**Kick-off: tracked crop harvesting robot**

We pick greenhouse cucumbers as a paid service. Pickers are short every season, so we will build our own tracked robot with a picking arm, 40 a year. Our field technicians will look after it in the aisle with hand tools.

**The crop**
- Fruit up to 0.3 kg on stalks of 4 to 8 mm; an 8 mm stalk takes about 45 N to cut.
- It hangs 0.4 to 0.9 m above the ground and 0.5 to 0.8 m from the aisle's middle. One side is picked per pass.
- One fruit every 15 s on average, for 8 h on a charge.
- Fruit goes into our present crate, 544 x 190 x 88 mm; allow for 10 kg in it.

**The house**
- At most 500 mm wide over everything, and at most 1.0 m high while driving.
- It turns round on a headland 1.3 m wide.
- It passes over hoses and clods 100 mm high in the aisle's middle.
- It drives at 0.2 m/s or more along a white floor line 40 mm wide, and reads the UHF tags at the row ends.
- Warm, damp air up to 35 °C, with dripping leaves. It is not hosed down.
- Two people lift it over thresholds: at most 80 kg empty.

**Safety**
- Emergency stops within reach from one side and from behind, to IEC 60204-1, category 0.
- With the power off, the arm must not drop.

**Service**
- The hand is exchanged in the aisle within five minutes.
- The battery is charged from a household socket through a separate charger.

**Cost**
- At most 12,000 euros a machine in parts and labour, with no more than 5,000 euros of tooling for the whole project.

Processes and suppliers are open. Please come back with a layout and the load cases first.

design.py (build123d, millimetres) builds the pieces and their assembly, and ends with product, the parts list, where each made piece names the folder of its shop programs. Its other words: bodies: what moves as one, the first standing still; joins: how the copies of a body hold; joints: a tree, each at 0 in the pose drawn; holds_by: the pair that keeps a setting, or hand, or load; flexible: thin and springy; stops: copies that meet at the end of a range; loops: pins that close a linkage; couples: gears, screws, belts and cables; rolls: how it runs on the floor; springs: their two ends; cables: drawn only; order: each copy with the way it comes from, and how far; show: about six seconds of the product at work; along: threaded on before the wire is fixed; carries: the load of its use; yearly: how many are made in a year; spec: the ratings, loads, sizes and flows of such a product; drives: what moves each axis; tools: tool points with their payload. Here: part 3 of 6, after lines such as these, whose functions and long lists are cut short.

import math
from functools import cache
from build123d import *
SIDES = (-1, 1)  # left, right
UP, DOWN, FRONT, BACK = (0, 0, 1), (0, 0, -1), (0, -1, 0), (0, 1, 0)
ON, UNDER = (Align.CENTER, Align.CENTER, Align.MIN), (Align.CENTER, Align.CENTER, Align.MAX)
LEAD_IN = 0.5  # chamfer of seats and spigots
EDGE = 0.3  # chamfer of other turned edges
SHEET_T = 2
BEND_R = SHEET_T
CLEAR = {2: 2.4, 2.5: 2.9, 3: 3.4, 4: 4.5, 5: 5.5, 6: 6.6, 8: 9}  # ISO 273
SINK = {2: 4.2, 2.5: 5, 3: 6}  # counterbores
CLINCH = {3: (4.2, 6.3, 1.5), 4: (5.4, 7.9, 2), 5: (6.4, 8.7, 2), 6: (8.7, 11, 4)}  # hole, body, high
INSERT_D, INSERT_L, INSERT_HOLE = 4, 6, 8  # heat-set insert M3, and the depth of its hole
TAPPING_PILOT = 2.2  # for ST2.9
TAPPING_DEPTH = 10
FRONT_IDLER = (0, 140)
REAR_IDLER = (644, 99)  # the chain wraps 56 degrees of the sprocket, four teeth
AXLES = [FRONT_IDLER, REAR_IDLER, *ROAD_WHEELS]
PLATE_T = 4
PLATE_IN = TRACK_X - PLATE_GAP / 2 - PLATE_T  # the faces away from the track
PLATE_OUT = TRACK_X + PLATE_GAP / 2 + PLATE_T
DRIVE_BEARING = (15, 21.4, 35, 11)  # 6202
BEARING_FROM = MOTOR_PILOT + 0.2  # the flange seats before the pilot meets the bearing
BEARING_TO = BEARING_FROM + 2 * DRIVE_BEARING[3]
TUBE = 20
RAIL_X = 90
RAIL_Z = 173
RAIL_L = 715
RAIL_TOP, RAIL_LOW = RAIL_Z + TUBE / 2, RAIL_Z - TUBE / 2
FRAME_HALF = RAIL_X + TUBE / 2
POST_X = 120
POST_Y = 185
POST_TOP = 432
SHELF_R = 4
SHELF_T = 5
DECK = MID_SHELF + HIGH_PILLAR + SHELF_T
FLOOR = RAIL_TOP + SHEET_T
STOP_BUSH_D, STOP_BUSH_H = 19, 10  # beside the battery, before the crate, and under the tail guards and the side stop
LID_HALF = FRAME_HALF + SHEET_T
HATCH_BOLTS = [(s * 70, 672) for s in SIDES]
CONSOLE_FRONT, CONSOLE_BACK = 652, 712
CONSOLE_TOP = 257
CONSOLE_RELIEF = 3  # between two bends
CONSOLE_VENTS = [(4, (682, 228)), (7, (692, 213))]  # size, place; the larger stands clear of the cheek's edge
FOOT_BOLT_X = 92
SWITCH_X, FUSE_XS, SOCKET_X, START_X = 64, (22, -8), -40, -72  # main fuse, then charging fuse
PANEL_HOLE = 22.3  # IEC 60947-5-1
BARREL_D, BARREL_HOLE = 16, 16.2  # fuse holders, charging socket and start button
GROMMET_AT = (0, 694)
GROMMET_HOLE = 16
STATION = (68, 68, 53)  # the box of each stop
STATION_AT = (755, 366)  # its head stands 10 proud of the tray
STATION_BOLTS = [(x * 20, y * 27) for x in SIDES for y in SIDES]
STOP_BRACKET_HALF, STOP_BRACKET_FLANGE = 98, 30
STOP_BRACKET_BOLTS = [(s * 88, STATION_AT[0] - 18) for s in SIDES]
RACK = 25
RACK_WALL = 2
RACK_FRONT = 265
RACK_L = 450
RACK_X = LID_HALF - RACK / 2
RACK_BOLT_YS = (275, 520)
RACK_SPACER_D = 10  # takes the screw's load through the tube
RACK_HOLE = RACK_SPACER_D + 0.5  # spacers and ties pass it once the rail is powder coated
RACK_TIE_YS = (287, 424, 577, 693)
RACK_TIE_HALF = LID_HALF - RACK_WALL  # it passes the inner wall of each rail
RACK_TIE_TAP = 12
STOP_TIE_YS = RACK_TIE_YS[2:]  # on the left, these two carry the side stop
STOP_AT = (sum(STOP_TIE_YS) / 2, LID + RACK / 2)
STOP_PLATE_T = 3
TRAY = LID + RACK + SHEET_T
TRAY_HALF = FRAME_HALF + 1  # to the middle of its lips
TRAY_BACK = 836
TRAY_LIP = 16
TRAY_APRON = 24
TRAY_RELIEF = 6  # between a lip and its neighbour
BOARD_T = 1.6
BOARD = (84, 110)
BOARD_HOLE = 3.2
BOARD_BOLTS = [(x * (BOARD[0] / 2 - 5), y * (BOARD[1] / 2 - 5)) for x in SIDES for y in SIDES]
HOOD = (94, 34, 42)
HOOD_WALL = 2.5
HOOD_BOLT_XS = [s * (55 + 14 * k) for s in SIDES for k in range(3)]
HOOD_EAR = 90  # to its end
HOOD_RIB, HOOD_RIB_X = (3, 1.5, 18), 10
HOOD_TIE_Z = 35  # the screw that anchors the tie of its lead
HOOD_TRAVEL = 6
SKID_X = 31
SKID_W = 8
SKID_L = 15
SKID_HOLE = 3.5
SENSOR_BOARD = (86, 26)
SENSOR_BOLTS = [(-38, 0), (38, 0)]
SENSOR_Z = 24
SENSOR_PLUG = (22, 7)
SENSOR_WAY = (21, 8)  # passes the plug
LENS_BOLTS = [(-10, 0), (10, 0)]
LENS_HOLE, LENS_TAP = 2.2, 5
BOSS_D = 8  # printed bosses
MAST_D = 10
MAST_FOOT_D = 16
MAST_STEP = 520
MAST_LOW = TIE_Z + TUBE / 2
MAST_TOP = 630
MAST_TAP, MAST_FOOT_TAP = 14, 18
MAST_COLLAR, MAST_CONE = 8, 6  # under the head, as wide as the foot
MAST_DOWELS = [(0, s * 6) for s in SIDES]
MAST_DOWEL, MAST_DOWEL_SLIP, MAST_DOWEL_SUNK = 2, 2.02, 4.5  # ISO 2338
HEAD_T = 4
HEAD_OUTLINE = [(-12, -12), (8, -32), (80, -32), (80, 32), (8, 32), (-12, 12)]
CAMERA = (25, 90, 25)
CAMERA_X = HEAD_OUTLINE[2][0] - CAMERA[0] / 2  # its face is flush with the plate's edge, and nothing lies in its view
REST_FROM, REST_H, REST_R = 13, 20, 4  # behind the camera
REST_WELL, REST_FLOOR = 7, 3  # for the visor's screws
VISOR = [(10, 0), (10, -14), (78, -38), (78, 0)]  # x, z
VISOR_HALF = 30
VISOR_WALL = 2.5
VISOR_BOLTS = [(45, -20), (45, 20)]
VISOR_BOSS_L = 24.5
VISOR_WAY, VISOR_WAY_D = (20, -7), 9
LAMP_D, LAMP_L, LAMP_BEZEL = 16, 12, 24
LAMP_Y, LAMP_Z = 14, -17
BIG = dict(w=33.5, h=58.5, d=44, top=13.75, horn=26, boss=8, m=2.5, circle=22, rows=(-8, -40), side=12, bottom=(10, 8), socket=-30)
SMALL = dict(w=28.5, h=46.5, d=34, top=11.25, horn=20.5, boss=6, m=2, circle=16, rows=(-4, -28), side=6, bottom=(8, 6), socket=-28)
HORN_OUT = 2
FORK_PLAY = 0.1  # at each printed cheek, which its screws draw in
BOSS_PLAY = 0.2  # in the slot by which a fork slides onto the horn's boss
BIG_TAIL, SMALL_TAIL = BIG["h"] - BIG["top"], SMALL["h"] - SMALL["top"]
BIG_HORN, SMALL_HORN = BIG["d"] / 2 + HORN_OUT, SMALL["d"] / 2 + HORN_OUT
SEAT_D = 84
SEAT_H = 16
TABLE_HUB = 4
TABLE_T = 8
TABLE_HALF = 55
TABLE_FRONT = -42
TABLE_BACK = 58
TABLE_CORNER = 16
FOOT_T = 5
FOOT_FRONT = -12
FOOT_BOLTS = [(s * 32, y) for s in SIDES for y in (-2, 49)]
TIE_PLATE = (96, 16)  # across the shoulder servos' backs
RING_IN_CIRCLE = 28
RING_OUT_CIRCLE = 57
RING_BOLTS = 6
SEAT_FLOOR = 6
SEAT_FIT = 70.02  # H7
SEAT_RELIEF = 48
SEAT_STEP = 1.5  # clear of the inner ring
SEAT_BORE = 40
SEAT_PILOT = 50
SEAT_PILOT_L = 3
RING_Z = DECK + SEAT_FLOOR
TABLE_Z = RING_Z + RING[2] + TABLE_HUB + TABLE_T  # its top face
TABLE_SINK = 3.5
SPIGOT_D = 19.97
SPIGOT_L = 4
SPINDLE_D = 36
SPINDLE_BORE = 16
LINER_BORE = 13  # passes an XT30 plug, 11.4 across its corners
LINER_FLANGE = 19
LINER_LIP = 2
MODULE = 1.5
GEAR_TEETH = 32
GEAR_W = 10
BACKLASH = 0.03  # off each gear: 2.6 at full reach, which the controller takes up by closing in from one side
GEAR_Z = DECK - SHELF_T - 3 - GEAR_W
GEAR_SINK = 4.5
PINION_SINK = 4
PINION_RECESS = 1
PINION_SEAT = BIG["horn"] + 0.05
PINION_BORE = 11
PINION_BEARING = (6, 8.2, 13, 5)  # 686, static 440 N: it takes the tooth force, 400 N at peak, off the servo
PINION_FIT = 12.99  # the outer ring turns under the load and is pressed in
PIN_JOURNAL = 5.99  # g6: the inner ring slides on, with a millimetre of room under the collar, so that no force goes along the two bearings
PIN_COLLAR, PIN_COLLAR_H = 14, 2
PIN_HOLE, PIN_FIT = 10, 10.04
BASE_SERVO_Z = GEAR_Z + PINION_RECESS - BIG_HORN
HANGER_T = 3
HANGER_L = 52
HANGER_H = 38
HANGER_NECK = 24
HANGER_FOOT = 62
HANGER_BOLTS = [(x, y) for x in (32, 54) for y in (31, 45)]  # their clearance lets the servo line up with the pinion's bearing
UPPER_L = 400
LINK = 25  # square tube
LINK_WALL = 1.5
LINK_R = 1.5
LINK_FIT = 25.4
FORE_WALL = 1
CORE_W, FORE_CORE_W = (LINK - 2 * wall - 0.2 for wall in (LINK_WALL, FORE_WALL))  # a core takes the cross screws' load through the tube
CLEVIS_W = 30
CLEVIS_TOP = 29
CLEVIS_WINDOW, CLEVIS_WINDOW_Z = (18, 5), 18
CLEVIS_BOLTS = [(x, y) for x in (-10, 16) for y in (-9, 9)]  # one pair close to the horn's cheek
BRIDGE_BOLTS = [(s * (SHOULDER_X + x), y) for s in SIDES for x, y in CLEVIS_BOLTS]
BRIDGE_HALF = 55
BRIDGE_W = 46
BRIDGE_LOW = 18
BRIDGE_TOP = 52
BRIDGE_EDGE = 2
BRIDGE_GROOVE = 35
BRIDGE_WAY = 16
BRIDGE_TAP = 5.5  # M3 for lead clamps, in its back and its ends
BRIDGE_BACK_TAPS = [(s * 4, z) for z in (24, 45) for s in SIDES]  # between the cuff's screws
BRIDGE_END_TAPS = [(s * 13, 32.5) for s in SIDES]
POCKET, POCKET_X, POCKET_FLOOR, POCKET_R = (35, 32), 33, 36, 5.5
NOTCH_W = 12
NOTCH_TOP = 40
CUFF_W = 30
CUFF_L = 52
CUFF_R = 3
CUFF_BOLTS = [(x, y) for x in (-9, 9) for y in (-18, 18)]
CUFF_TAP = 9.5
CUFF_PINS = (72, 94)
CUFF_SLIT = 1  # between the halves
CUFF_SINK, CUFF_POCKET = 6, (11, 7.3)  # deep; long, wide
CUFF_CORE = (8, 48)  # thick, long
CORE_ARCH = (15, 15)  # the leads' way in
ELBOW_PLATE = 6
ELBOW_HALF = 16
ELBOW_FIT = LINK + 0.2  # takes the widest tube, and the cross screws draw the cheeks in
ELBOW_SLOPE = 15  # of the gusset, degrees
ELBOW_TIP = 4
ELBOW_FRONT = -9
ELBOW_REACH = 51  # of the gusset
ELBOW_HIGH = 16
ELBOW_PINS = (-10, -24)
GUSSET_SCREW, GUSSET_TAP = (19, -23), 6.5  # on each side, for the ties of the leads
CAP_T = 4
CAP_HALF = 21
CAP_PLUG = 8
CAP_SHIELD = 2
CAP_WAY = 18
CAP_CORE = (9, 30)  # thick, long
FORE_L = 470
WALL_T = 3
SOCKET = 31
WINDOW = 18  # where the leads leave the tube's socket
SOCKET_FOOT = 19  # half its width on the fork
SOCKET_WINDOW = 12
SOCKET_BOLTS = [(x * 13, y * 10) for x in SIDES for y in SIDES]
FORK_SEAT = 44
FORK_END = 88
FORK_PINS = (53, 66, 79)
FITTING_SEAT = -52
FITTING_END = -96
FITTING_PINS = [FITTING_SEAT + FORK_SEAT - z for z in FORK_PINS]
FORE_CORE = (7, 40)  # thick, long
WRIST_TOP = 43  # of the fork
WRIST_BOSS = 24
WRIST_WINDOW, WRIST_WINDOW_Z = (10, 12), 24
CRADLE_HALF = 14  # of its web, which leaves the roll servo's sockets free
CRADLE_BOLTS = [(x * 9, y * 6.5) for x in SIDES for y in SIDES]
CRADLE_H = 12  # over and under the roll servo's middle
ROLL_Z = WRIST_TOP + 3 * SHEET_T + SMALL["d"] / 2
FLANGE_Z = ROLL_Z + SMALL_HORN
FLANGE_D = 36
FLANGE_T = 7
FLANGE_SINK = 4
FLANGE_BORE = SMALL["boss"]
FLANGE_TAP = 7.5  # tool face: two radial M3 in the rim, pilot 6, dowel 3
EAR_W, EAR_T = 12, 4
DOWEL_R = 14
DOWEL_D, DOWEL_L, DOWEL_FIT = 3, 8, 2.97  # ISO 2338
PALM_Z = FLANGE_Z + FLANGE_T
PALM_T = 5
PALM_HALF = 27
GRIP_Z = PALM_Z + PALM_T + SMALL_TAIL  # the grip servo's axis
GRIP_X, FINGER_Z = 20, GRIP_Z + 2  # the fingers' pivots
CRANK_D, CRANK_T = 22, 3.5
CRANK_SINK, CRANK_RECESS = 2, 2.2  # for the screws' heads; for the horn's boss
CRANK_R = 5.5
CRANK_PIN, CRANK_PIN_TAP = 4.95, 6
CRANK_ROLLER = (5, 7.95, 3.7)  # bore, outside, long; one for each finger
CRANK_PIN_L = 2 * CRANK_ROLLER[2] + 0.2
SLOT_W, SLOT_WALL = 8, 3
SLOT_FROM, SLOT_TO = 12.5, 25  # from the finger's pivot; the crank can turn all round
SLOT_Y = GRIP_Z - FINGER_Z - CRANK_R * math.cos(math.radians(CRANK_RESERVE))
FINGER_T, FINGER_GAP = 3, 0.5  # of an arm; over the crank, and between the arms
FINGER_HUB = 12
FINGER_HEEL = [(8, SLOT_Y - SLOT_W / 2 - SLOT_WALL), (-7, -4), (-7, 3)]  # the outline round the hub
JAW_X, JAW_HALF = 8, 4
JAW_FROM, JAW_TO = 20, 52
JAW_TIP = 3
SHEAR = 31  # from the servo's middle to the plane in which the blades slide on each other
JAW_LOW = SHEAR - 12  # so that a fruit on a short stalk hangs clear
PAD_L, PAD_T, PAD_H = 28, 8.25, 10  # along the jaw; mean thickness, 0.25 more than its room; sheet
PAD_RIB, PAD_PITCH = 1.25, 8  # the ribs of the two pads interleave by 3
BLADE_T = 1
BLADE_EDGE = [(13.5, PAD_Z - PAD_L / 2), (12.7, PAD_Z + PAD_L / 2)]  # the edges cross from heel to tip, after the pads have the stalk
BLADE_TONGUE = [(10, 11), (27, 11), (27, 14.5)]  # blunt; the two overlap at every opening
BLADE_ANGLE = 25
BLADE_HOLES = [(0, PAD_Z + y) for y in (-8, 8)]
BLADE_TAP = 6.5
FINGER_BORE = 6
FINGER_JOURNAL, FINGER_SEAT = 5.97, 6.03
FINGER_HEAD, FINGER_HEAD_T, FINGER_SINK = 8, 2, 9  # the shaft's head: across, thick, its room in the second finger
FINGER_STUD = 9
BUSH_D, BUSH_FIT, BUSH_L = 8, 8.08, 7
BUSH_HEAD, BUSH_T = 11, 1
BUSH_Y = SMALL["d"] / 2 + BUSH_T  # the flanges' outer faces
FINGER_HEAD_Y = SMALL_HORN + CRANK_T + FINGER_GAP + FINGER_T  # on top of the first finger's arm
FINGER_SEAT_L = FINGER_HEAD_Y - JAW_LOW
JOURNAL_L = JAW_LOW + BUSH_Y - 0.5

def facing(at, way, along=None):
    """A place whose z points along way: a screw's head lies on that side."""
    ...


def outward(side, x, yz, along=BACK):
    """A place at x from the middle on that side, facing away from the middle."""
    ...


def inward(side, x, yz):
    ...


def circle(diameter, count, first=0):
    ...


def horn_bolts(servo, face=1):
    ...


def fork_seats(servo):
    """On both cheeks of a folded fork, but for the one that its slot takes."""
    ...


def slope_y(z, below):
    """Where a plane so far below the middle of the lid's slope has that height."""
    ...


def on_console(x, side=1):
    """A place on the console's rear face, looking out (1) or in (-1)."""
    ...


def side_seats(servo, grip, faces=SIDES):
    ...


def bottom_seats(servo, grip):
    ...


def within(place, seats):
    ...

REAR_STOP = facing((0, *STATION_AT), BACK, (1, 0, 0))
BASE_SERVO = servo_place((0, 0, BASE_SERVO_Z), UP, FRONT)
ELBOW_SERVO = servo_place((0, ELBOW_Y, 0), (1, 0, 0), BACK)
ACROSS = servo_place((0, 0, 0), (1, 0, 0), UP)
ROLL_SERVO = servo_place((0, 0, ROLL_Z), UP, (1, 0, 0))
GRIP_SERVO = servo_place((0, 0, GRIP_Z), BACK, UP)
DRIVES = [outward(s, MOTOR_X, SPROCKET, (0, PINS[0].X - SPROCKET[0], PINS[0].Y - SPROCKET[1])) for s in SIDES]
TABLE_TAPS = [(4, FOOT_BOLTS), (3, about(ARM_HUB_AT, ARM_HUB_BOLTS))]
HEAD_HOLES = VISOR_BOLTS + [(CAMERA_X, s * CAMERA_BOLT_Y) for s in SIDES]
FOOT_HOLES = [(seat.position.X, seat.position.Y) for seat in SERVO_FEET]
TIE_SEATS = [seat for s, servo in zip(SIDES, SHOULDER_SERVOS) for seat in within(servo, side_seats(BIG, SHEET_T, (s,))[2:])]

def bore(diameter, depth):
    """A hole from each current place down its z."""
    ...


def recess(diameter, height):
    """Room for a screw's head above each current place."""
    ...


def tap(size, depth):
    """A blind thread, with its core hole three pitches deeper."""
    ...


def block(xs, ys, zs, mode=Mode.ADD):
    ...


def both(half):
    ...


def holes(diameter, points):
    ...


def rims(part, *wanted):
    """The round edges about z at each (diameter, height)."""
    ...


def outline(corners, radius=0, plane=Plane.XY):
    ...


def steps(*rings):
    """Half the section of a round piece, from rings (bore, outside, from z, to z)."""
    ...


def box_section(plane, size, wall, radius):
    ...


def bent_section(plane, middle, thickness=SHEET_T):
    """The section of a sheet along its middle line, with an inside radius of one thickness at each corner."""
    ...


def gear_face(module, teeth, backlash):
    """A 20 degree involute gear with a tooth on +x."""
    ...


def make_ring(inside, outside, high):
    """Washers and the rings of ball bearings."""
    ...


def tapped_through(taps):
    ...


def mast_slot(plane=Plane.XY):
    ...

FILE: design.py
@cache
def make_console():
    """It stays on the frame, with the main switch, the fuses, the charging socket and the start button."""
    back, top, foot, side = CONSOLE_BACK - SHEET_T / 2, CONSOLE_TOP - SHEET_T / 2, RAIL_TOP + SHEET_T / 2, LID_HALF - SHEET_T / 2
    bend = BEND_R + SHEET_T / 2
    low, high, root = foot + bend + CONSOLE_RELIEF, top - bend - CONSOLE_RELIEF, back - bend - CONSOLE_RELIEF
    eave = CONSOLE_TOP - SHEET_T - 0.5
    with BuildPart() as console:
        extrude(bent_section(Plane.YZ, [(RAIL_L + TUBE, foot), (back, foot), (back, top), (root - 1, top)]), amount=side - bend, both=True)
        block(both(LID_HALF), (CONSOLE_FRONT, root), (CONSOLE_TOP - SHEET_T, CONSOLE_TOP))
        extrude(bent_section(Plane.XY.offset(low), [(-side, root), (-side, back), (side, back), (side, root)]), amount=high - low, dir=UP)
        with BuildSketch(*[Plane.YZ.offset(s * side) for s in SIDES]):  # cheeks
            add(outline([(slope_y(low, SHEET_T), low), (root, low), (root, eave), (slope_y(eave, SHEET_T), eave)]))
            for size, at in CONSOLE_VENTS:
                holes(size, [at])
        extrude(amount=SHEET_T / 2, both=True)
        for size, places in ((PANEL_HOLE, [on_console(SWITCH_X)]), (BARREL_HOLE, [on_console(x) for x in (*FUSE_XS, SOCKET_X, START_X)]),
                             (CLINCH[4][0], [Pos(*at, CONSOLE_TOP) for at in HATCH_BOLTS]), (GROMMET_HOLE, [Pos(*GROMMET_AT, CONSOLE_TOP)]),
                             (CLEAR[4], [Pos(s * FOOT_BOLT_X, RAIL_L + TUBE / 2, FLOOR) for s in SIDES])):
            with Locations(*places):
                bore(size, SHEET_T)
    return console.part


def rack_rail(side):
    with BuildPart() as rail:
        extrude(box_section(Plane.XZ, RACK, RACK_WALL, LINK_R), amount=-RACK_L)
        with Locations(*[(0, y - RACK_FRONT, RACK / 2) for y in RACK_BOLT_YS], *[outward(-side, RACK / 2, (y - RACK_FRONT, 0)) for y in RACK_TIE_YS]):
            CounterBoreHole(CLEAR[5] / 2, RACK_HOLE / 2, RACK_WALL)
    return rail.part


@cache
def make_left_rack_rail():
    return rack_rail(-1)


@cache
def make_right_rack_rail():
    return rack_rail(1)


RACK_TIE_ENDS = [facing((0, 0, s * RACK_TIE_HALF), (0, 0, s)) for s in SIDES]


@cache
def make_rack_tie():
    with BuildPart() as tie:
        Cylinder(RACK_SPACER_D / 2, 2 * RACK_TIE_HALF)
        with Locations(*RACK_TIE_ENDS):
            tap(5, RACK_TIE_TAP)
    return tie.part


@cache
def make_tray():
    """Lips stand up at the sides and the rear; the apron at the front hangs over the rails' ends."""
    mid, bend = -SHEET_T / 2, BEND_R + SHEET_T / 2
    lengthwise = [(RACK_FRONT - bend, -TRAY_APRON), (RACK_FRONT - bend, mid), (TRAY_BACK, mid), (TRAY_BACK, TRAY_LIP)]
    across = [(-TRAY_HALF, TRAY_LIP), (-TRAY_HALF, mid), (TRAY_HALF, mid), (TRAY_HALF, TRAY_LIP)]
    with BuildPart() as tray:
        block(both(TRAY_HALF - bend), (RACK_FRONT, TRAY_BACK - bend), (-SHEET_T, 0))
        extrude(bent_section(Plane.YZ, lengthwise), amount=TRAY_HALF - TRAY_RELIEF, both=True)
        extrude(bent_section(Plane.XZ.offset(-RACK_FRONT - TRAY_RELIEF), across), amount=TRAY_BACK - RACK_FRONT - 2 * TRAY_RELIEF, dir=BACK)
        with Locations(*[(s * RACK_X, y) for s in SIDES for y in RACK_BOLT_YS]):
            bore(CLEAR[5], SHEET_T)
        with Locations(*STOP_BRACKET_BOLTS):
            bore(CLEAR[4], SHEET_T)
    return tray.part


@cache
def make_stop_bracket():
    """Hangs under the tray."""
    y, top = STATION_AT[0] - SHEET_T / 2, TRAY - 1.5 * SHEET_T
    leg = [(STOP_BRACKET_HALF, top - 12), (STATION[0] / 2, STATION_AT[1] - STATION[1] / 2)]
    with BuildPart() as bracket:
        extrude(bent_section(Plane.YZ, [(y - STOP_BRACKET_FLANGE, top), (y, top), (y, leg[0][1])]), amount=STOP_BRACKET_HALF, both=True)
        extrude(outline(leg + [(-x, z) for x, z in leg[::-1]], plane=Plane.XZ.offset(-y)), amount=SHEET_T / 2, both=True)
        with Locations(*[REAR_STOP * Pos(at) for at in STATION_BOLTS]):
            bore(CLEAR[4], SHEET_T)
        with Locations(*[(*at, TRAY - SHEET_T) for at in STOP_BRACKET_BOLTS]):
            bore(CLINCH[4][0], SHEET_T)
    return bracket.part


@cache
def make_stop_plate():
    """Carries the side stop on two of the rack's ties; its ends taper to clear the hoop."""
    side = [(34, -34), (68, -12), (68, 12), (34, 34)]
    with BuildPart() as plate:
        with BuildSketch():
            add(outline(side + [(-x, y) for x, y in side[::-1]], SHELF_R))
            holes(CLEAR[5], [(y - STOP_AT[0], 0) for y in STOP_TIE_YS])
            holes(CLEAR[4], STATION_BOLTS)
        extrude(amount=STOP_PLATE_T)
    return plate.part


# ======== Sensors and boards
def board(size, points):
    with BuildPart() as laminate:
        with BuildSketch():
            Rectangle(*size)
            holes(BOARD_HOLE, points)
        extrude(amount=BOARD_T)
    return laminate.part


@cache
def make_controller_board():
    return board(BOARD, BOARD_BOLTS)


@cache
def make_sensor_board():
    with BuildPart() as laminate:
        add(board(SENSOR_BOARD, SENSOR_BOLTS))
        with Locations(*LENS_BOLTS):
            Hole(LENS_HOLE / 2)
    return laminate.part


HOOD_TIE = facing((0, -HOOD[1] / 2, HOOD_TIE_Z), FRONT)


@cache
def make_sensor_hood():
    """Open toward the ground; two skids keep clods off the board, and the ears' slots set its height."""
    width, depth, high = HOOD
    with BuildPart() as hood:
        Box(*HOOD, align=ON)
        chamfer(hood.edges().filter_by(Axis.X).group_by(Axis.Y)[0].sort_by(Axis.Z)[-1], 3)
        Box(width - 2 * HOOD_WALL, depth - 2 * HOOD_WALL, high - HOOD_WALL - 1, align=ON, mode=Mode.SUBTRACT)
        with BuildSketch(Plane.XZ.offset(-depth / 2)):
            with Locations(*[(s * (HOOD_EAR + width / 2 - 2) / 2, high - TUBE / 2) for s in SIDES]):
                RectangleRounded(HOOD_EAR - width / 2 + 2, TUBE, 1.5)
            with Locations(*[(x, high - TUBE / 2) for x in HOOD_BOLT_XS]):
                SlotCenterToCenter(HOOD_TRAVEL, CLEAR[4], rotation=90, mode=Mode.SUBTRACT)
        extrude(amount=HOOD_WALL)
        for s in SIDES:
            block((s * SKID_X - SKID_W / 2, s * SKID_X + SKID_W / 2), (-depth / 2 - HOOD_WALL, HOOD_WALL - depth / 2), (-SKID_L, SKID_W))
        with Locations(*[facing((s * SKID_X, -depth / 2 - HOOD_WALL, SKID_W / 2 - SKID_L), FRONT) for s in SIDES]):
            bore(SKID_HOLE, 2 * HOOD_WALL)
        with Locations((0, -(depth + HOOD_RIB[1]) / 2)), GridLocations(2 * HOOD_RIB_X, 0, 2, 1):
            Box(*HOOD_RIB, align=ON)
        with Locations(HOOD_TIE):
            Cylinder(BOSS_D / 2, TAPPING_DEPTH + HOOD_WALL, align=UNDER)
            bore(TAPPING_PILOT, TAPPING_DEPTH)
        with Locations(*[facing((*at, SENSOR_Z), DOWN) for at in SENSOR_BOLTS]):
            Cylinder(BOSS_D / 2, high - SENSOR_Z - 1, align=UNDER)
            bore(TAPPING_PILOT, TAPPING_DEPTH)
        with BuildSketch(Plane.XY.offset(high)):
            with Locations(SENSOR_PLUG):
                RectangleRounded(*SENSOR_WAY, 1.5)
        extrude(amount=-2 * HOOD_WALL, mode=Mode.SUBTRACT)
    return hood.part


MAST_L = MAST_TOP - MAST_LOW
MAST_ENDS = [facing((0, 0, 0), DOWN, (1, 0, 0)), Pos(0, 0, MAST_L)]
MAST_DOWEL_HOLES = [end * Pos(at) for end in MAST_ENDS for at in MAST_DOWELS]


@cache
def make_mast():
    step, collar = MAST_STEP - MAST_LOW, MAST_L - MAST_COLLAR
    with BuildPart() as mast:
        revolve(steps((0, MAST_FOOT_D, 0, step), (0, MAST_D, step, collar), (0, MAST_FOOT_D, collar, MAST_L)), Axis.Z)
        with Locations((0, 0, collar)):
            Cone(MAST_D / 2, MAST_FOOT_D / 2, MAST_CONE, align=UNDER)
        chamfer(rims(mast, (MAST_FOOT_D, 0), (MAST_FOOT_D, step), (MAST_FOOT_D, MAST_L)), EDGE)
        with Locations(MAST_ENDS[0]):
            tap(8, MAST_FOOT_TAP)
        with Locations(MAST_ENDS[1]):
            tap(6, MAST_TAP)
        with Locations(*MAST_DOWEL_HOLES):
            bore(MAST_DOWEL, MAST_DOWEL_SUNK)
    return mast.part


def head_blank():
    with BuildSketch() as blank:
        add(outline(HEAD_OUTLINE, SHELF_R))
        holes(CLEAR[6], [(0, 0)])
    return blank.sketch


@cache
def make_head_plate():
    with BuildPart() as plate:
        with BuildSketch():
            add(head_blank())
            holes(CLEAR[3], HEAD_HOLES)
            holes(MAST_DOWEL_SLIP, MAST_DOWELS[:1])
            add(mast_slot(), mode=Mode.SUBTRACT)
        extrude(amount=HEAD_T)
    return plate.part


@cache
def make_camera_rest():
    """A shell on the head plate. The camera's back lies against it, which squares the camera before its screws are drawn tight."""
    back = CAMERA_X - CAMERA[0] / 2
    with BuildPart() as rest:
        block((REST_FROM, back), both(VISOR_HALF), (0, REST_H))
        fillet(rest.edges().filter_by(Axis.X).group_by(Axis.Z)[-1], REST_R)
        block((REST_FROM + VISOR_WALL, back - VISOR_WALL), both(VISOR_HALF - VISOR_WALL), (0, REST_H - VISOR_WALL), Mode.SUBTRACT)
        with Locations(*[(*at, REST_H) for at in VISOR_BOLTS]):
            Cylinder(REST_WELL / 2 + 2, REST_H, align=UNDER)
            CounterBoreHole(CLEAR[3] / 2, REST_WELL / 2, REST_H - REST_FLOOR)
    return rest.part


@cache
def make_lamp_visor():
    (left, _), (_, heel), (right, toe), _ = VISOR
    with BuildPart() as visor:
        extrude(outline(VISOR, plane=Plane.XZ), amount=VISOR_HALF, both=True)
        inside = [(left + VISOR_WALL, 0), (left + VISOR_WALL, heel + VISOR_WALL), (right - VISOR_WALL, toe + VISOR_WALL + 1), (right - VISOR_WALL, 0)]
        extrude(outline(inside, plane=Plane.XZ), amount=VISOR_HALF - VISOR_WALL, both=True, mode=Mode.SUBTRACT)
        with Locations(*VISOR_BOLTS):
            Cylinder(BOSS_D / 2, VISOR_BOSS_L, align=UNDER)
            bore(TAPPING_PILOT, TAPPING_DEPTH)
        with Locations(*[outward(1, right, (s * LAMP_Y, LAMP_Z)) for s in SIDES]):
            bore(LAMP_D + 0.4, VISOR_WALL)
        with Locations(facing((VISOR_WAY[0], VISOR_HALF, VISOR_WAY[1]), BACK)):
            bore(VISOR_WAY_D, VISOR_WALL)  # for the cable
    return visor.part


# ======== Base joint
@cache
def make_bearing_seat():
    with BuildPart() as seat:
        revolve(steps((SEAT_BORE, SEAT_PILOT, -SEAT_PILOT_L, 0), (SEAT_BORE, SEAT_D, 0, SEAT_FLOOR - SEAT_STEP), (SEAT_RELIEF, SEAT_D, 0, SEAT_FLOOR),
                      (SEAT_FIT, SEAT_D, 0, SEAT_H)), Axis.Z)
        chamfer(rims(seat, (SEAT_FIT, SEAT_H), (SEAT_D, SEAT_H), (SEAT_D, 0), (SEAT_PILOT, -SEAT_PILOT_L)), LEAD_IN)
        with PolarLocations(RING_OUT_CIRCLE / 2, RING_BOLTS):
            Hole(CLEAR[3] / 2)
    return seat.part


@cache
def make_spindle_gear():
    """The gear and the hollow spindle that the arm's cables pass."""
    top = RING_Z - GEAR_Z
    with BuildPart() as gear:
        extrude(gear_face(MODULE, GEAR_TEETH, BACKLASH), amount=GEAR_W)
        revolve(steps((0, SPINDLE_D, GEAR_W, top), (0, SPIGOT_D, top, top + SPIGOT_L)), Axis.Z)
        Hole(SPINDLE_BORE / 2)
        chamfer(rims(gear, (SPIGOT_D, top + SPIGOT_L), (SPINDLE_BORE, top + SPIGOT_L), (SPINDLE_BORE, 0)), LEAD_IN)
        with Locations(*[facing((x, y, GEAR_SINK), DOWN) for x, y in circle(RING_IN_CIRCLE, RING_BOLTS)]):
            bore(CLEAR[3], top)
            recess(SINK[3], GEAR_SINK)
    return gear.part


@cache
def make_pinion():
    with BuildPart() as pinion:
        extrude(gear_face(MODULE, GEAR_TEETH, BACKLASH), amount=GEAR_W)
        Hole(PINION_BORE / 2)
        recess(PINION_SEAT, PINION_RECESS)  # centres on the servo's horn
        with Locations((0, 0, GEAR_W)):
            bore(PINION_FIT, PINION_BEARING[3])
        chamfer(rims(pinion, (PINION_FIT, GEAR_W)), EDGE)
        with Locations(*[(x, y, GEAR_W - PINION_SINK) for x, y in horn_bolts(BIG)]):
            bore(CLEAR[2.5], GEAR_W)
            recess(SINK[2.5], PINION_SINK)
    return pinion.part


PIN_DROP = DECK - SHELF_T - GEAR_Z - GEAR_W  # from the deck to the bearing


@cache
def make_pinion_pin():
    """Pressed into the deck from below, up to its collar at z = 0."""
    tip = -PIN_DROP - PINION_BEARING[3]
    with BuildPart() as pin:
        revolve(steps((0, PIN_JOURNAL, tip, 0), (0, PIN_COLLAR, -PIN_COLLAR_H, 0), (0, PIN_FIT, 0, SHELF_T)), Axis.Z)
        chamfer(rims(pin, (PIN_JOURNAL, tip), (PIN_FIT, SHELF_T)), EDGE)
    return pin.part


@cache
def make_servo_hanger():
    """Drawn about the pinion's axis: it hangs under the deck and passes behind the pinion."""
    x, top = BIG["w"] / 2 + HANGER_T / 2, DECK - SHELF_T - HANGER_T / 2
    low, high = BASE_SERVO_Z - HANGER_H / 2, BASE_SERVO_Z + HANGER_H / 2
    with BuildPart() as hanger:
        extrude(outline([(0, low), (HANGER_L, low), (HANGER_L, high), (0, high)], plane=Plane.YZ.offset(x)), amount=HANGER_T / 2, both=True)
        extrude(bent_section(Plane.XZ.offset(-HANGER_NECK), [(x, high - 1), (x, top), (HANGER_FOOT, top)], HANGER_T), amount=HANGER_L - HANGER_NECK, dir=BACK)
        with Locations(*within(BASE_SERVO, side_seats(BIG, HANGER_T, (-1,)))):
            bore(CLEAR[2.5], HANGER_T)
        with Locations(*[(x, y, DECK - SHELF_T) for x, y in HANGER_BOLTS]):
            bore(CLINCH[4][0], HANGER_T)
    return hanger.part


def table_corners(front, corner):
    side = [(TABLE_HALF - corner, front), (TABLE_HALF, front + corner), (TABLE_HALF, TABLE_BACK - TABLE_CORNER), (TABLE_HALF - TABLE_CORNER, TABLE_BACK)]
    return side + [(-x, y) for x, y in side[::-1]]

@cache
def make_turntable():
    """Its top face is z = 0."""
    hub = -TABLE_T - TABLE_HUB
    with BuildPart() as table:
        extrude(outline(table_corners(TABLE_FRONT, TABLE_CORNER)), amount=TABLE_T, dir=DOWN)
        revolve(steps((0, SPINDLE_D, hub, -TABLE_T), (0, SPIGOT_D, hub - SPIGOT_L, hub)), Axis.Z)
        Hole(SPINDLE_BORE / 2)
        chamfer(rims(table, (SPIGOT_D, hub - SPIGOT_L), (SPINDLE_BORE, 0)), LEAD_IN)
        with PolarLocations(RING_IN_CIRCLE / 2, RING_BOLTS):
            CounterBoreHole(CLEAR[3] / 2, SINK[3] / 2, TABLE_SINK)
        with Locations(*FOOT_HOLES):
            bore(SINK[3], TABLE_SINK)  # room for the heads of the servos' screws
        tapped_through(TABLE_TAPS)
    return table.part


@cache
def make_servo_foot():
    with BuildPart() as foot:
        with BuildSketch():
            add(outline(table_corners(FOOT_FRONT, SHELF_R)))
            holes(SPINDLE_BORE, [(0, 0)])
            holes(CLEAR[4], FOOT_BOLTS)
            holes(CLEAR[2.5], FOOT_HOLES)
        extrude(amount=FOOT_T)
    return foot.part


@cache
def make_tie_plate():
    """Its lower edge stands a millimetre over the servo foot."""
    with BuildPart() as plate:
        with BuildSketch():
            with Locations((0, 1 + TIE_PLATE[1] / 2)):
                RectangleRounded(*TIE_PLATE, 2)
            holes(CLEAR[2.5], [(seat.position.X, seat.position.Z - TABLE_Z - FOOT_T) for seat in TIE_SEATS])
        extrude(amount=SHEET_T)
    return plate.part


@cache
def make_cable_sleeve():
    """Lines the base joint's bore, from its flange on the servo foot to below the gear."""
    outside, low = SPINDLE_BORE - 0.2, GEAR_Z - TABLE_Z - FOOT_T - LINER_LIP
    with BuildPart() as liner:
        revolve(steps((LINER_BORE, outside, low, 0), (LINER_BORE, LINER_FLANGE, 0, LINER_LIP)), Axis.Z)
        fillet(rims(liner, (LINER_BORE, LINER_LIP)), 0.6 * LINER_LIP)
        chamfer(rims(liner, (outside, low)), EDGE)
    return liner.part


# ======== Upper arm, drawn about the shoulder's axis
def folded_fork(servo, top, width):
    """A U on a servo's horn and idler. Its slots centre it on their bosses, and seven screws on the horn clamp metal on metal."""
    x, web = servo["d"] / 2 + HORN_OUT + SHEET_T / 2, top - SHEET_T / 2
    with BuildPart() as fork:
        extrude(bent_section(Plane.XZ, [(-x, 0), (-x, web), (x, web), (x, 0)]), amount=width / 2, both=True)
        with BuildSketch(*[Plane.YZ.offset(s * x) for s in SIDES]):
            Circle(width / 2)
        extrude(amount=SHEET_T / 2, both=True)
        with BuildSketch(Plane.YZ):
            with Locations((0, -width / 2)):
                SlotCenterToCenter(width, servo["boss"] + BOSS_PLAY, rotation=90)
        extrude(amount=2 * x, both=True, mode=Mode.SUBTRACT)
        with Locations(*within(ACROSS, fork_seats(servo))):
            bore(CLEAR[servo["m"]], SHEET_T)
    return fork.part


@cache
def make_clevis():
    with BuildPart() as clevis:
        add(folded_fork(BIG, CLEVIS_TOP, CLEVIS_W))
        with BuildSketch(Plane.YZ):
            with Locations((0, CLEVIS_WINDOW_Z)):
                RectangleRounded(*CLEVIS_WINDOW, 1.5)
        extrude(amount=2 * BIG_HORN, both=True, mode=Mode.SUBTRACT)
        with Locations(*[(x, y, CLEVIS_TOP) for x, y in CLEVIS_BOLTS]):
            bore(CLINCH[3][0], SHEET_T)
    return clevis.part


BRIDGE_CLAMPS = [*[facing((x, BRIDGE_W / 2, z), BACK) for x, z in BRIDGE_BACK_TAPS], *[outward(s, BRIDGE_HALF, at) for s in SIDES for at in BRIDGE_END_TAPS]]


@cache
def make_bridge():
    with BuildPart() as bridge:
        block(both(BRIDGE_HALF), both(BRIDGE_W / 2), (BRIDGE_LOW, BRIDGE_TOP))
        chamfer(bridge.faces().sort_by(Axis.Z)[-1].edges().filter_by(Axis.X), BRIDGE_EDGE)
        block(both(BRIDGE_HALF), both(BRIDGE_GROOVE / 2), (BRIDGE_LOW, CLEVIS_TOP), Mode.SUBTRACT)
        with BuildSketch(Plane.XY.offset(POCKET_FLOOR)):
            with GridLocations(2 * POCKET_X, 0, 2, 1):
                RectangleRounded(*POCKET, POCKET_R)
        extrude(amount=BRIDGE_TOP, mode=Mode.SUBTRACT)
        Hole(BRIDGE_WAY / 2)
        block(both(NOTCH_W / 2), (-BRIDGE_W / 2, 0), (BRIDGE_LOW, NOTCH_TOP), Mode.SUBTRACT)  # the leads' way in
        with Locations(*BRIDGE_BOLTS):
            Hole(CLEAR[3] / 2)
        with Locations(*[(x, y, BRIDGE_TOP) for x, y in CUFF_BOLTS]):
            tap(4, CUFF_TAP)
        with Locations(*BRIDGE_CLAMPS):
            tap(3, BRIDGE_TAP)
    return bridge.part


def link_pocket(mouth, floor):
    """The seat of a 25 mm square tube, with a lead-in at its mouth."""
    inward_z = math.copysign(1, floor - mouth)
    block(both(LINK_FIT / 2), both(LINK_FIT / 2), (mouth, floor), Mode.SUBTRACT)
    with BuildSketch(Plane.XY.offset(mouth)) as lead:
        Rectangle(LINK_FIT + 2 * LEAD_IN, LINK_FIT + 2 * LEAD_IN)
    extrude(lead.sketch, amount=inward_z * LEAD_IN, taper=45, mode=Mode.SUBTRACT)


def lead_in(fork, axis, half, rim):
    """Chamfers the inner edges of two cheeks, at plus and minus half along the axis, that rim picks."""
    inner = [e for s in SIDES for e in fork.edges().filter_by_position(axis, s * half - 1e-3, s * half + 1e-3)]
    chamfer([e for e in inner if rim(e)], LEAD_IN)


def cross_holes(size, heights, turn):
    with Locations(*[Pos(0, 0, z) * turn for z in heights]):
        Cylinder(CLEAR[size] / 2, 3 * LINK, mode=Mode.SUBTRACT)


ALONG_X, ALONG_Y = Rot(0, 90, 0), Rot(90, 0, 0)


@cache
def make_cuff():
    """One of two halves, which the cross screws draw onto the tube; head or nut lies in a slot. The long screws clamp metal on metal,
    with 2.5 kN each against 280 N at the shoulder's peak torque."""
    top = BRIDGE_TOP + CUFF_L
    with BuildPart() as cuff:
        block(both(CUFF_W / 2), (CUFF_SLIT / 2, BRIDGE_W / 2), (BRIDGE_TOP, top))
        fillet(cuff.edges().filter_by(Axis.Z).group_by(Axis.Y)[-1], CUFF_R)
        block(both(LINK_FIT / 2), (0, LINK / 2), (BRIDGE_TOP, top), Mode.SUBTRACT)
        lead_in(cuff, Axis.X, LINK_FIT / 2, lambda edge: edge.center().Y < CUFF_SLIT)
        with Locations(*[(x, y, top) for x, y in CUFF_BOLTS if y > 0]):
            bore(CLEAR[4], CUFF_L)
        cross_holes(4, CUFF_PINS, ALONG_Y)
        with BuildSketch(*[Plane((0, BRIDGE_W / 2, z), UP, BACK) for z in CUFF_PINS]):
            SlotOverall(*CUFF_POCKET)
        extrude(amount=-CUFF_SINK, mode=Mode.SUBTRACT)
    return cuff.part


@cache
def make_cuff_core():
    """It stands on the bridge inside the tube; the leads come through its arch and run up beside it."""
    with BuildPart() as core:
        block(both(CUFF_CORE[0] / 2), both(CORE_W / 2), (BRIDGE_TOP, BRIDGE_TOP + CUFF_CORE[1]))
        chamfer(core.faces().sort_by(Axis.Z)[-1].edges().filter_by(Axis.X), 2 * LEAD_IN)
        block(both(LINK), both(CORE_ARCH[0] / 2), (BRIDGE_TOP, BRIDGE_TOP + CORE_ARCH[1]), Mode.SUBTRACT)
        cross_holes(4, CUFF_PINS, ALONG_Y)
    return core.part


ELBOW_TUBE_HOLES = [UPPER_L + z for z in ELBOW_PINS]
FORE_TUBE_HOLES = [*FORK_PINS, *(FORE_L + z for z in FITTING_PINS)]


@cache
def make_upper_tube():
    with BuildPart() as tube:
        extrude(box_section(Plane.XY.offset(BRIDGE_TOP), LINK, LINK_WALL, LINK_R), amount=UPPER_L - BRIDGE_TOP)
        cross_holes(4, CUFF_PINS, ALONG_Y)
        cross_holes(4, ELBOW_TUBE_HOLES, ALONG_X)
    return tube.part


@cache
def make_tube_cap():
    """Closes the upper tube round the leads; the bracket's screws pass through its core, and its shield keeps splashes off the servo's screws."""
    with BuildPart() as cap:
        block(both(LINK / 2), both(LINK / 2), (0, CAP_T))
        chamfer(cap.faces().sort_by(Axis.Z)[-1].edges().sort_by(Axis.Y)[:3], LINK_R)
        with BuildSketch(Plane.XZ.offset(-LINK / 2)) as shield:
            Rectangle(2 * CAP_HALF, ELBOW_HIGH + CAP_SHIELD, align=(Align.CENTER, Align.MIN))
            fillet(shield.vertices().group_by(Axis.Y)[-1], CAP_T)
        extrude(amount=CAP_SHIELD)
        block(both(CORE_W / 2), both(CORE_W / 2), (-CAP_PLUG, 0))
        block(both(CORE_W / 2), both(CAP_CORE[0] / 2), (-CAP_CORE[1], 0))
        chamfer(cap.faces().sort_by(Axis.Z)[0].edges().filter_by(Axis.Y), 2 * LEAD_IN)
        block(both(CAP_WAY / 2), (-LINK, -CAP_CORE[0] / 2), (-CAP_PLUG, CAP_T), Mode.SUBTRACT)
        cross_holes(4, ELBOW_PINS, ALONG_X)
    return cap.part


def gusset_z(y):
    return -BIG["w"] / 2 - ELBOW_TIP - (ELBOW_REACH - y) * math.tan(math.radians(ELBOW_SLOPE))


ELBOW_SEATS = within(ELBOW_SERVO, bottom_seats(BIG, WALL_T))
GUSSET_SEATS = [outward(s, ELBOW_HALF, GUSSET_SCREW) for s in SIDES]


@cache
def make_elbow_bracket():
    """Drawn about the upper tube's end: cheeks clasp the tube, and a gusset carries the servo and leads its heat into the tube."""
    wall, shelf = LINK / 2 + ELBOW_PLATE, -BIG["w"] / 2
    side = [(ELBOW_FRONT, 0), *[(y, gusset_z(y)) for y in (ELBOW_FRONT, ELBOW_REACH)], (ELBOW_REACH, shelf), (wall, shelf), (wall, ELBOW_HIGH),
            (LINK / 2, ELBOW_HIGH), (LINK / 2, 0)]
    with BuildPart() as bracket:
        extrude(outline(side, plane=Plane.YZ), amount=ELBOW_HALF, both=True)
        block(both(ELBOW_FIT / 2), (-LINK, LINK / 2), (gusset_z(-LINK), 0), Mode.SUBTRACT)
        with Locations(*ELBOW_SEATS):
            bore(CLEAR[2.5], WALL_T)
            recess(SINK[2.5], ELBOW_PLATE - WALL_T)
        with Locations(*GUSSET_SEATS):
            tap(3, GUSSET_TAP)
        cross_holes(4, ELBOW_PINS, ALONG_X)
    return bracket.part


# ======== Forearm and wrist
@cache
def make_elbow_fork():
    """Drawn about the elbow's axis, with the forearm along z. Seven M2.5 at 1000 N hold 15 N m by friction."""
    with BuildPart() as fork:
        add(folded_fork(BIG, CLEVIS_TOP, CLEVIS_W))
        with Locations(*[(x, y, CLEVIS_TOP) for x, y in SOCKET_BOLTS]):
            bore(CLEAR[3], SHEET_T)
    return fork.part


SOCKET_INSERTS = [facing((*at, CLEVIS_TOP), DOWN) for at in SOCKET_BOLTS]


@cache
def make_fore_socket():
    """Stands on the elbow's fork, whose screws clamp on its inserts."""
    side = [(SOCKET_FOOT, CLEVIS_TOP), (SOCKET_FOOT, CLEVIS_TOP + INSERT_HOLE), (SOCKET / 2, FORK_SEAT + 2), (SOCKET / 2, FORK_END)]
    with BuildPart() as body:
        extrude(outline(side + [(-x, z) for x, z in side[::-1]], plane=Plane.XZ), amount=SOCKET / 2, both=True)
        link_pocket(FORK_END, FORK_SEAT)
        block(both(SOCKET), both(SOCKET_WINDOW / 2), (CLEVIS_TOP + WALL_T, FORK_SEAT + 1), Mode.SUBTRACT)  # the leads' window
        with Locations(*SOCKET_INSERTS):
            bore(INSERT_D, INSERT_HOLE)
        cross_holes(3, FORK_PINS, ALONG_Y)
    return body.part


@cache
def make_fore_tube():
    with BuildPart() as tube:
        extrude(box_section(Plane.XY.offset(FORK_SEAT), LINK, FORE_WALL, FORE_WALL), amount=FORE_L + FITTING_SEAT - FORK_SEAT)
        cross_holes(3, FORE_TUBE_HOLES, ALONG_Y)
    return tube.part


@cache
def make_fore_core():
    """In each end of the forearm's tube; the leads run beside it."""
    with BuildPart() as core:
        block(both(FORE_CORE[0] / 2), both(FORE_CORE_W / 2), (0, FORE_CORE[1]))
        chamfer(core.faces().sort_by(Axis.Z)[-1].edges().filter_by(Axis.X), 2 * LEAD_IN)
        cross_holes(3, [z - FORK_SEAT for z in FORK_PINS], ALONG_Y)
    return core.part


@cache
def make_wrist_fitting():
    """Drawn about the wrist's axis: two walls hold the pitch servo by its sides."""
    half, socket = SMALL["w"] / 2 + WALL_T, SOCKET / 2
    side = [(half, 2), (half, FITTING_SEAT + 6), (socket, FITTING_SEAT - 2), (socket, FITTING_END)]
    with BuildPart() as fitting:
        extrude(outline(side + [(-y, z) for y, z in side[::-1]], plane=Plane.YZ), amount=socket, both=True)
        block(both(SOCKET), both(SMALL["w"] / 2 + FORK_PLAY), (-SMALL_TAIL, SOCKET), Mode.SUBTRACT)
        lead_in(fitting, Axis.Y, SMALL["w"] / 2 + FORK_PLAY, lambda edge: edge.center().Z > 0)
        link_pocket(FITTING_END, FITTING_SEAT)
        block(both(SOCKET), both(WINDOW / 2), (FITTING_SEAT - 1, -SMALL_TAIL - WALL_T), Mode.SUBTRACT)  # the leads' window
        with Locations(*within(ACROSS, side_seats(SMALL, WALL_T))):
            bore(CLEAR[2.5], WALL_T)
        cross_holes(3, FITTING_PINS, ALONG_Y)
    return fitting.part


@cache
def make_wrist_fork():
    """On the pitch servo. Seven M2 at 650 N hold 7 N m by friction."""
    with BuildPart() as fork:
        add(folded_fork(SMALL, WRIST_TOP, WRIST_BOSS))
        with BuildSketch(Plane.YZ):
            with Locations((0, WRIST_WINDOW_Z)):
                RectangleRounded(*WRIST_WINDOW, 1.5)
        extrude(amount=2 * SMALL_HORN, both=True, mode=Mode.SUBTRACT)
        with Locations(*[(x, y, WRIST_TOP) for x, y in CRADLE_BOLTS]):
            bore(CLEAR[3], SHEET_T)
    return fork.part


@cache
def make_wrist_bracket():
    """A cradle on the wrist's fork for the roll servo, whose tail lies to the left."""
    y, web, low, high = SMALL["w"] / 2 + SHEET_T / 2, WRIST_TOP + SHEET_T / 2, ROLL_Z - CRADLE_H, ROLL_Z + CRADLE_H
    with BuildPart() as bracket:
        extrude(bent_section(Plane.YZ, [(-y, high), (-y, web), (y, web), (y, high)]), amount=CRADLE_HALF, both=True)
        for s in SIDES:
            block((1 - SMALL_TAIL, 0), (s * y - SHEET_T / 2, s * y + SHEET_T / 2), (low, high))
        with Locations(*[(*at, WRIST_TOP + SHEET_T) for at in CRADLE_BOLTS]):
            bore(CLINCH[3][0], SHEET_T)
        with Locations(*within(ROLL_SERVO, side_seats(SMALL, SHEET_T))):
            bore(CLEAR[2.5], SHEET_T)
    return bracket.part


# ======== Hand
TOOL_TAPS = [facing((0, s * FLANGE_D / 2, FLANGE_T / 2), (0, s, 0)) for s in SIDES]
EAR_SEATS = [Pos(0, 0, FLANGE_Z) * place * Pos(0, 0, EAR_T) for place in TOOL_TAPS]
DOWEL_AT = circle(2 * DOWEL_R, 1, 45)[0]
SMALL_HORN_BOLTS = horn_bolts(SMALL)[::2]
BUSH_SEATS = [facing((x * GRIP_X, y * SMALL["d"] / 2, FINGER_Z), (0, y, 0)) for x in SIDES for y in SIDES]


@cache
def make_tool_flange():
    with BuildPart() as flange:
        revolve(steps((FLANGE_BORE, FLANGE_D, 0, FLANGE_T)), Axis.Z)
        chamfer(rims(flange, (FLANGE_D, 0), (FLANGE_D, FLANGE_T), (FLANGE_BORE, FLANGE_T)), LEAD_IN)
        with Locations(*[(x, y, FLANGE_T) for x, y in SMALL_HORN_BOLTS]):
            CounterBoreHole(CLEAR[2] / 2, SINK[2] / 2, FLANGE_SINK)
        with Locations(*TOOL_TAPS):
            tap(3, FLANGE_TAP)
        with Locations(DOWEL_AT):
            Hole(DOWEL_FIT / 2)
    return flange.part


@cache
def make_palm():
    """The grip servo stands on its floor, between two walls that carry the fingers' shafts. Two screws in its ears free the whole hand."""
    half, wall, floor, top = SMALL["d"] / 2, SMALL["w"] / 2, PALM_Z + PALM_T, GRIP_Z + SMALL["top"]
    with BuildPart() as palm:
        block(both(EAR_W / 2), both(FLANGE_D / 2 + EAR_T), (FLANGE_Z, floor))
        revolve(steps((0, FLANGE_D + 2 * FORK_PLAY, FLANGE_Z, PALM_Z)), Axis.Z, mode=Mode.SUBTRACT)
        with BuildSketch(Plane.XY.offset(PALM_Z)) as plan:
            Rectangle(2 * PALM_HALF, 2 * half)
            chamfer(plan.vertices(), 1)
        extrude(amount=top - PALM_Z)
        block(both(wall + FORK_PLAY), both(half), (floor, top), Mode.SUBTRACT)
        lead_in(palm, Axis.X, wall + FORK_PLAY, lambda edge: edge.center().Z > top - 1)
        with Locations(facing((0, 0, PALM_Z), DOWN)):
            Cone(FLANGE_BORE / 2 - 0.1, FLANGE_BORE / 2 - 0.4, 2, align=ON)  # pilot
        with Locations(*BUSH_SEATS):
            bore(BUSH_D, half)
        with Locations(*EAR_SEATS):
            bore(CLEAR[3], EAR_T + 1)
        for s in SIDES:  # open sides: the way to the servo's screws
            block((s * (wall + WALL_T), s * PALM_HALF), both(WINDOW / 2), (floor, top), Mode.SUBTRACT)
            block((s * (wall + WALL_T), s * PALM_HALF), both(half - WALL_T), (floor, FINGER_Z - BUSH_D), Mode.SUBTRACT)
        with Locations(facing((*DOWEL_AT, PALM_Z), DOWN)):
            bore(DOWEL_D + 0.2, PALM_T)  # through the floor
        with Locations(*within(GRIP_SERVO, side_seats(SMALL, WALL_T))):
            bore(CLEAR[2.5], WALL_T)
    return palm.part


@cache
def make_crank():
    """It centres on the boss of the grip servo's horn; the head of a screw in its pin keeps the rollers on."""
    with BuildPart() as crank:
        Cylinder(CRANK_D / 2, CRANK_T, align=ON)
        recess(SMALL["boss"], CRANK_RECESS)
        with Locations(*[(*at, CRANK_T) for at in SMALL_HORN_BOLTS]):
            CounterBoreHole(CLEAR[2] / 2, SINK[2] / 2, CRANK_SINK)
        with Locations((0, -CRANK_R, CRANK_T + CRANK_PIN_L)):
            Cylinder(CRANK_PIN / 2, CRANK_PIN_L, align=UNDER)
            tap(3, CRANK_PIN_TAP)
        chamfer(crank.faces().sort_by(Axis.Z)[-1].outer_wire().edges(), EDGE)
    return crank.part


@cache
def make_crank_roller():
    return make_ring(*CRANK_ROLLER)


def finger_outline():
    """A bell crank: the jaw lies along the tool, and the slotted arm reaches across the servo's crank."""
    inner, outer, end, half = JAW_X + JAW_HALF, JAW_X - JAW_HALF, SLOT_TO + SLOT_W / 2 + SLOT_WALL, SLOT_W / 2 + SLOT_WALL
    with BuildSketch() as sketch:
        add(outline([(outer, JAW_FROM), (outer, JAW_TO - JAW_TIP), (outer + JAW_TIP, JAW_TO), (inner, JAW_TO), (inner, SLOT_Y + half), (end, SLOT_Y + half),
                     (end, SLOT_Y - half), *FINGER_HEEL][::-1]))
        fillet(sketch.vertices().filter_by_position(Axis.Y, -JAW_TO, JAW_FROM + 1), FINGER_HUB / 2)
    return sketch.sketch


def finger_slot():
    with BuildSketch() as slot:
        with Locations(((SLOT_FROM + SLOT_TO) / 2, SLOT_Y)):
            SlotCenterToCenter(SLOT_TO - SLOT_FROM, SLOT_W)
    return slot.sketch


def finger_levels(side):
    """From the servo's middle: the hub's foot, the arm's two faces, the blade's seat. The left finger's arm and blade lie under the right one's."""
    if side < 0:
        return BUSH_Y, FINGER_HEAD_Y - FINGER_T, FINGER_HEAD_Y, SHEAR - BLADE_T
    return JAW_LOW, FINGER_HEAD_Y + FINGER_GAP, FINGER_HEAD_Y + FINGER_GAP + FINGER_T, SHEAR


def finger(side):
    """The left finger is the mirror of the right one in its outline, so it is drawn downward."""
    foot, low, high, seat = (side * y for y in finger_levels(side))
    up = (0, 0, side)
    with BuildPart() as body:
        with BuildSketch(Plane.XY.offset(side * JAW_LOW)):
            add(finger_outline())
            add(finger_slot(), mode=Mode.SUBTRACT)
        extrude(amount=abs(seat) - JAW_LOW, dir=up)
        for zs in ((foot, low), (high, seat)):
            block(both(JAW_TO), (-JAW_TO, JAW_FROM), zs, Mode.SUBTRACT)
        with Locations(facing((0, 0, foot), up)):
            Cylinder(FINGER_HUB / 2, abs(low - foot), align=ON)
        Hole(FINGER_BORE / 2)
        with Locations(facing((0, 0, side * FINGER_HEAD_Y), up)):
            recess(FINGER_SINK, FINGER_GAP + FINGER_T)
        with Locations(*[facing((JAW_X + x, y, seat), up) for x, y in BLADE_HOLES]):
            tap(3, BLADE_TAP)
    return body.part


@cache
def make_driven_finger():
    return finger(-1)


@cache
def make_follower_finger():
    return finger(1)


@cache
def make_finger_bush():
    with BuildPart() as bush:
        revolve(steps((FINGER_BORE, BUSH_FIT, -BUSH_L, 0), (FINGER_BORE, BUSH_HEAD, 0, BUSH_T)), Axis.Z)
        chamfer(rims(bush, (BUSH_FIT, -BUSH_L)), EDGE)
    return bush.part


@cache
def make_finger_shaft():
    """Pressed into a finger up to its head; its seat begins at z = 0."""
    end = -JOURNAL_L - FINGER_STUD
    with BuildPart() as shaft:
        revolve(steps((0, 4, end, 0), (0, FINGER_JOURNAL, -JOURNAL_L, 0), (0, FINGER_SEAT, 0, FINGER_SEAT_L),
                      (0, FINGER_HEAD, FINGER_SEAT_L, FINGER_SEAT_L + FINGER_HEAD_T)), Axis.Z)
        chamfer(rims(shaft, (4, end), (FINGER_JOURNAL, -JOURNAL_L)), LEAD_IN)
    return shaft.part


@cache
def make_pad():
    """Its back is y = 0. It begins on a rib and ends in a groove, so that two pads mesh when one is turned end for end."""
    ribs = [(PAD_L / 2 - k * PAD_PITCH / 2, PAD_T + PAD_RIB * (-1) ** k) for k in range(2 * PAD_L // PAD_PITCH + 1)]
    with BuildPart() as pad:
        extrude(outline([(-PAD_L / 2, 0), (PAD_L / 2, 0), *ribs]), amount=PAD_H, dir=UP)
    return pad.part


def blade_blank():
    with BuildSketch() as blank:
        add(outline([(-JAW_HALF, BLADE_EDGE[0][1]), *BLADE_TONGUE, *BLADE_EDGE, (-JAW_HALF, BLADE_EDGE[1][1])]))
        holes(3.2, BLADE_HOLES)
    return blank.sketch


@cache
def make_blade():
    heel, tip = (Vector(p) for p in BLADE_EDGE)
    along = (tip - heel).normalized()
    run = 2 * BLADE_T / math.tan(math.radians(BLADE_ANGLE))
    with BuildPart() as blade:
        extrude(blade_blank(), amount=BLADE_T, dir=UP)
        bevel = Plane(origin=heel, x_dir=Vector(UP).cross(along), z_dir=along)
        extrude(outline([(0, 0), (run, 2 * BLADE_T), (-1, 2 * BLADE_T), (-1, 0)], plane=bevel), amount=2 * PAD_L, dir=along, mode=Mode.SUBTRACT)
    return blade.part


# ======== Where the copies stand
def on_axles(*offsets):
    """Places along every wheel's axle, measured from the inner plate."""
    return [outward(s, PLATE_IN + PLATE_T + offset, at) for s in SIDES for offset in offsets for at in AXLES]


TUGS = [place for s in SIDES for place in (inward(s, PLATE_IN, FRONT_IDLER), outward(s, PLATE_OUT, FRONT_IDLER))]
SLIDERS = [place for s in SIDES for place in (inward(s, PLATE_IN + PLATE_T, REAR_IDLER), outward(s, PLATE_OUT - PLATE_T, REAR_IDLER))]
GUARD_X = PLATE_OUT + STOP_BUSH_H
DRIVE_BEARINGS = [drive * Pos(0, 0, z) for drive in DRIVES for z in (BEARING_FROM, BEARING_TO - DRIVE_BEARING[3])]
PLUGGED = [*[(Pos(s * POST_X, POST_Y, POST_TOP), f"Post-{k + 1}") for k, s in enumerate(SIDES)],
           *[(outward(s, half, at), tube) for s in SIDES for half, at, tube in (
               (FRAME_HALF, (-TUBE / 2, RAIL_Z), "Front tube-1"), (POST_X + TUBE / 2, (RAIL_L + TUBE / 2, RAIL_Z), "Rear tube-1"))]]
RAILS = {s: Pos(s * RAIL_X, 0, RAIL_Z) for s in SIDES}
REAR = Pos(0, RAIL_L + TUBE / 2, RAIL_Z)
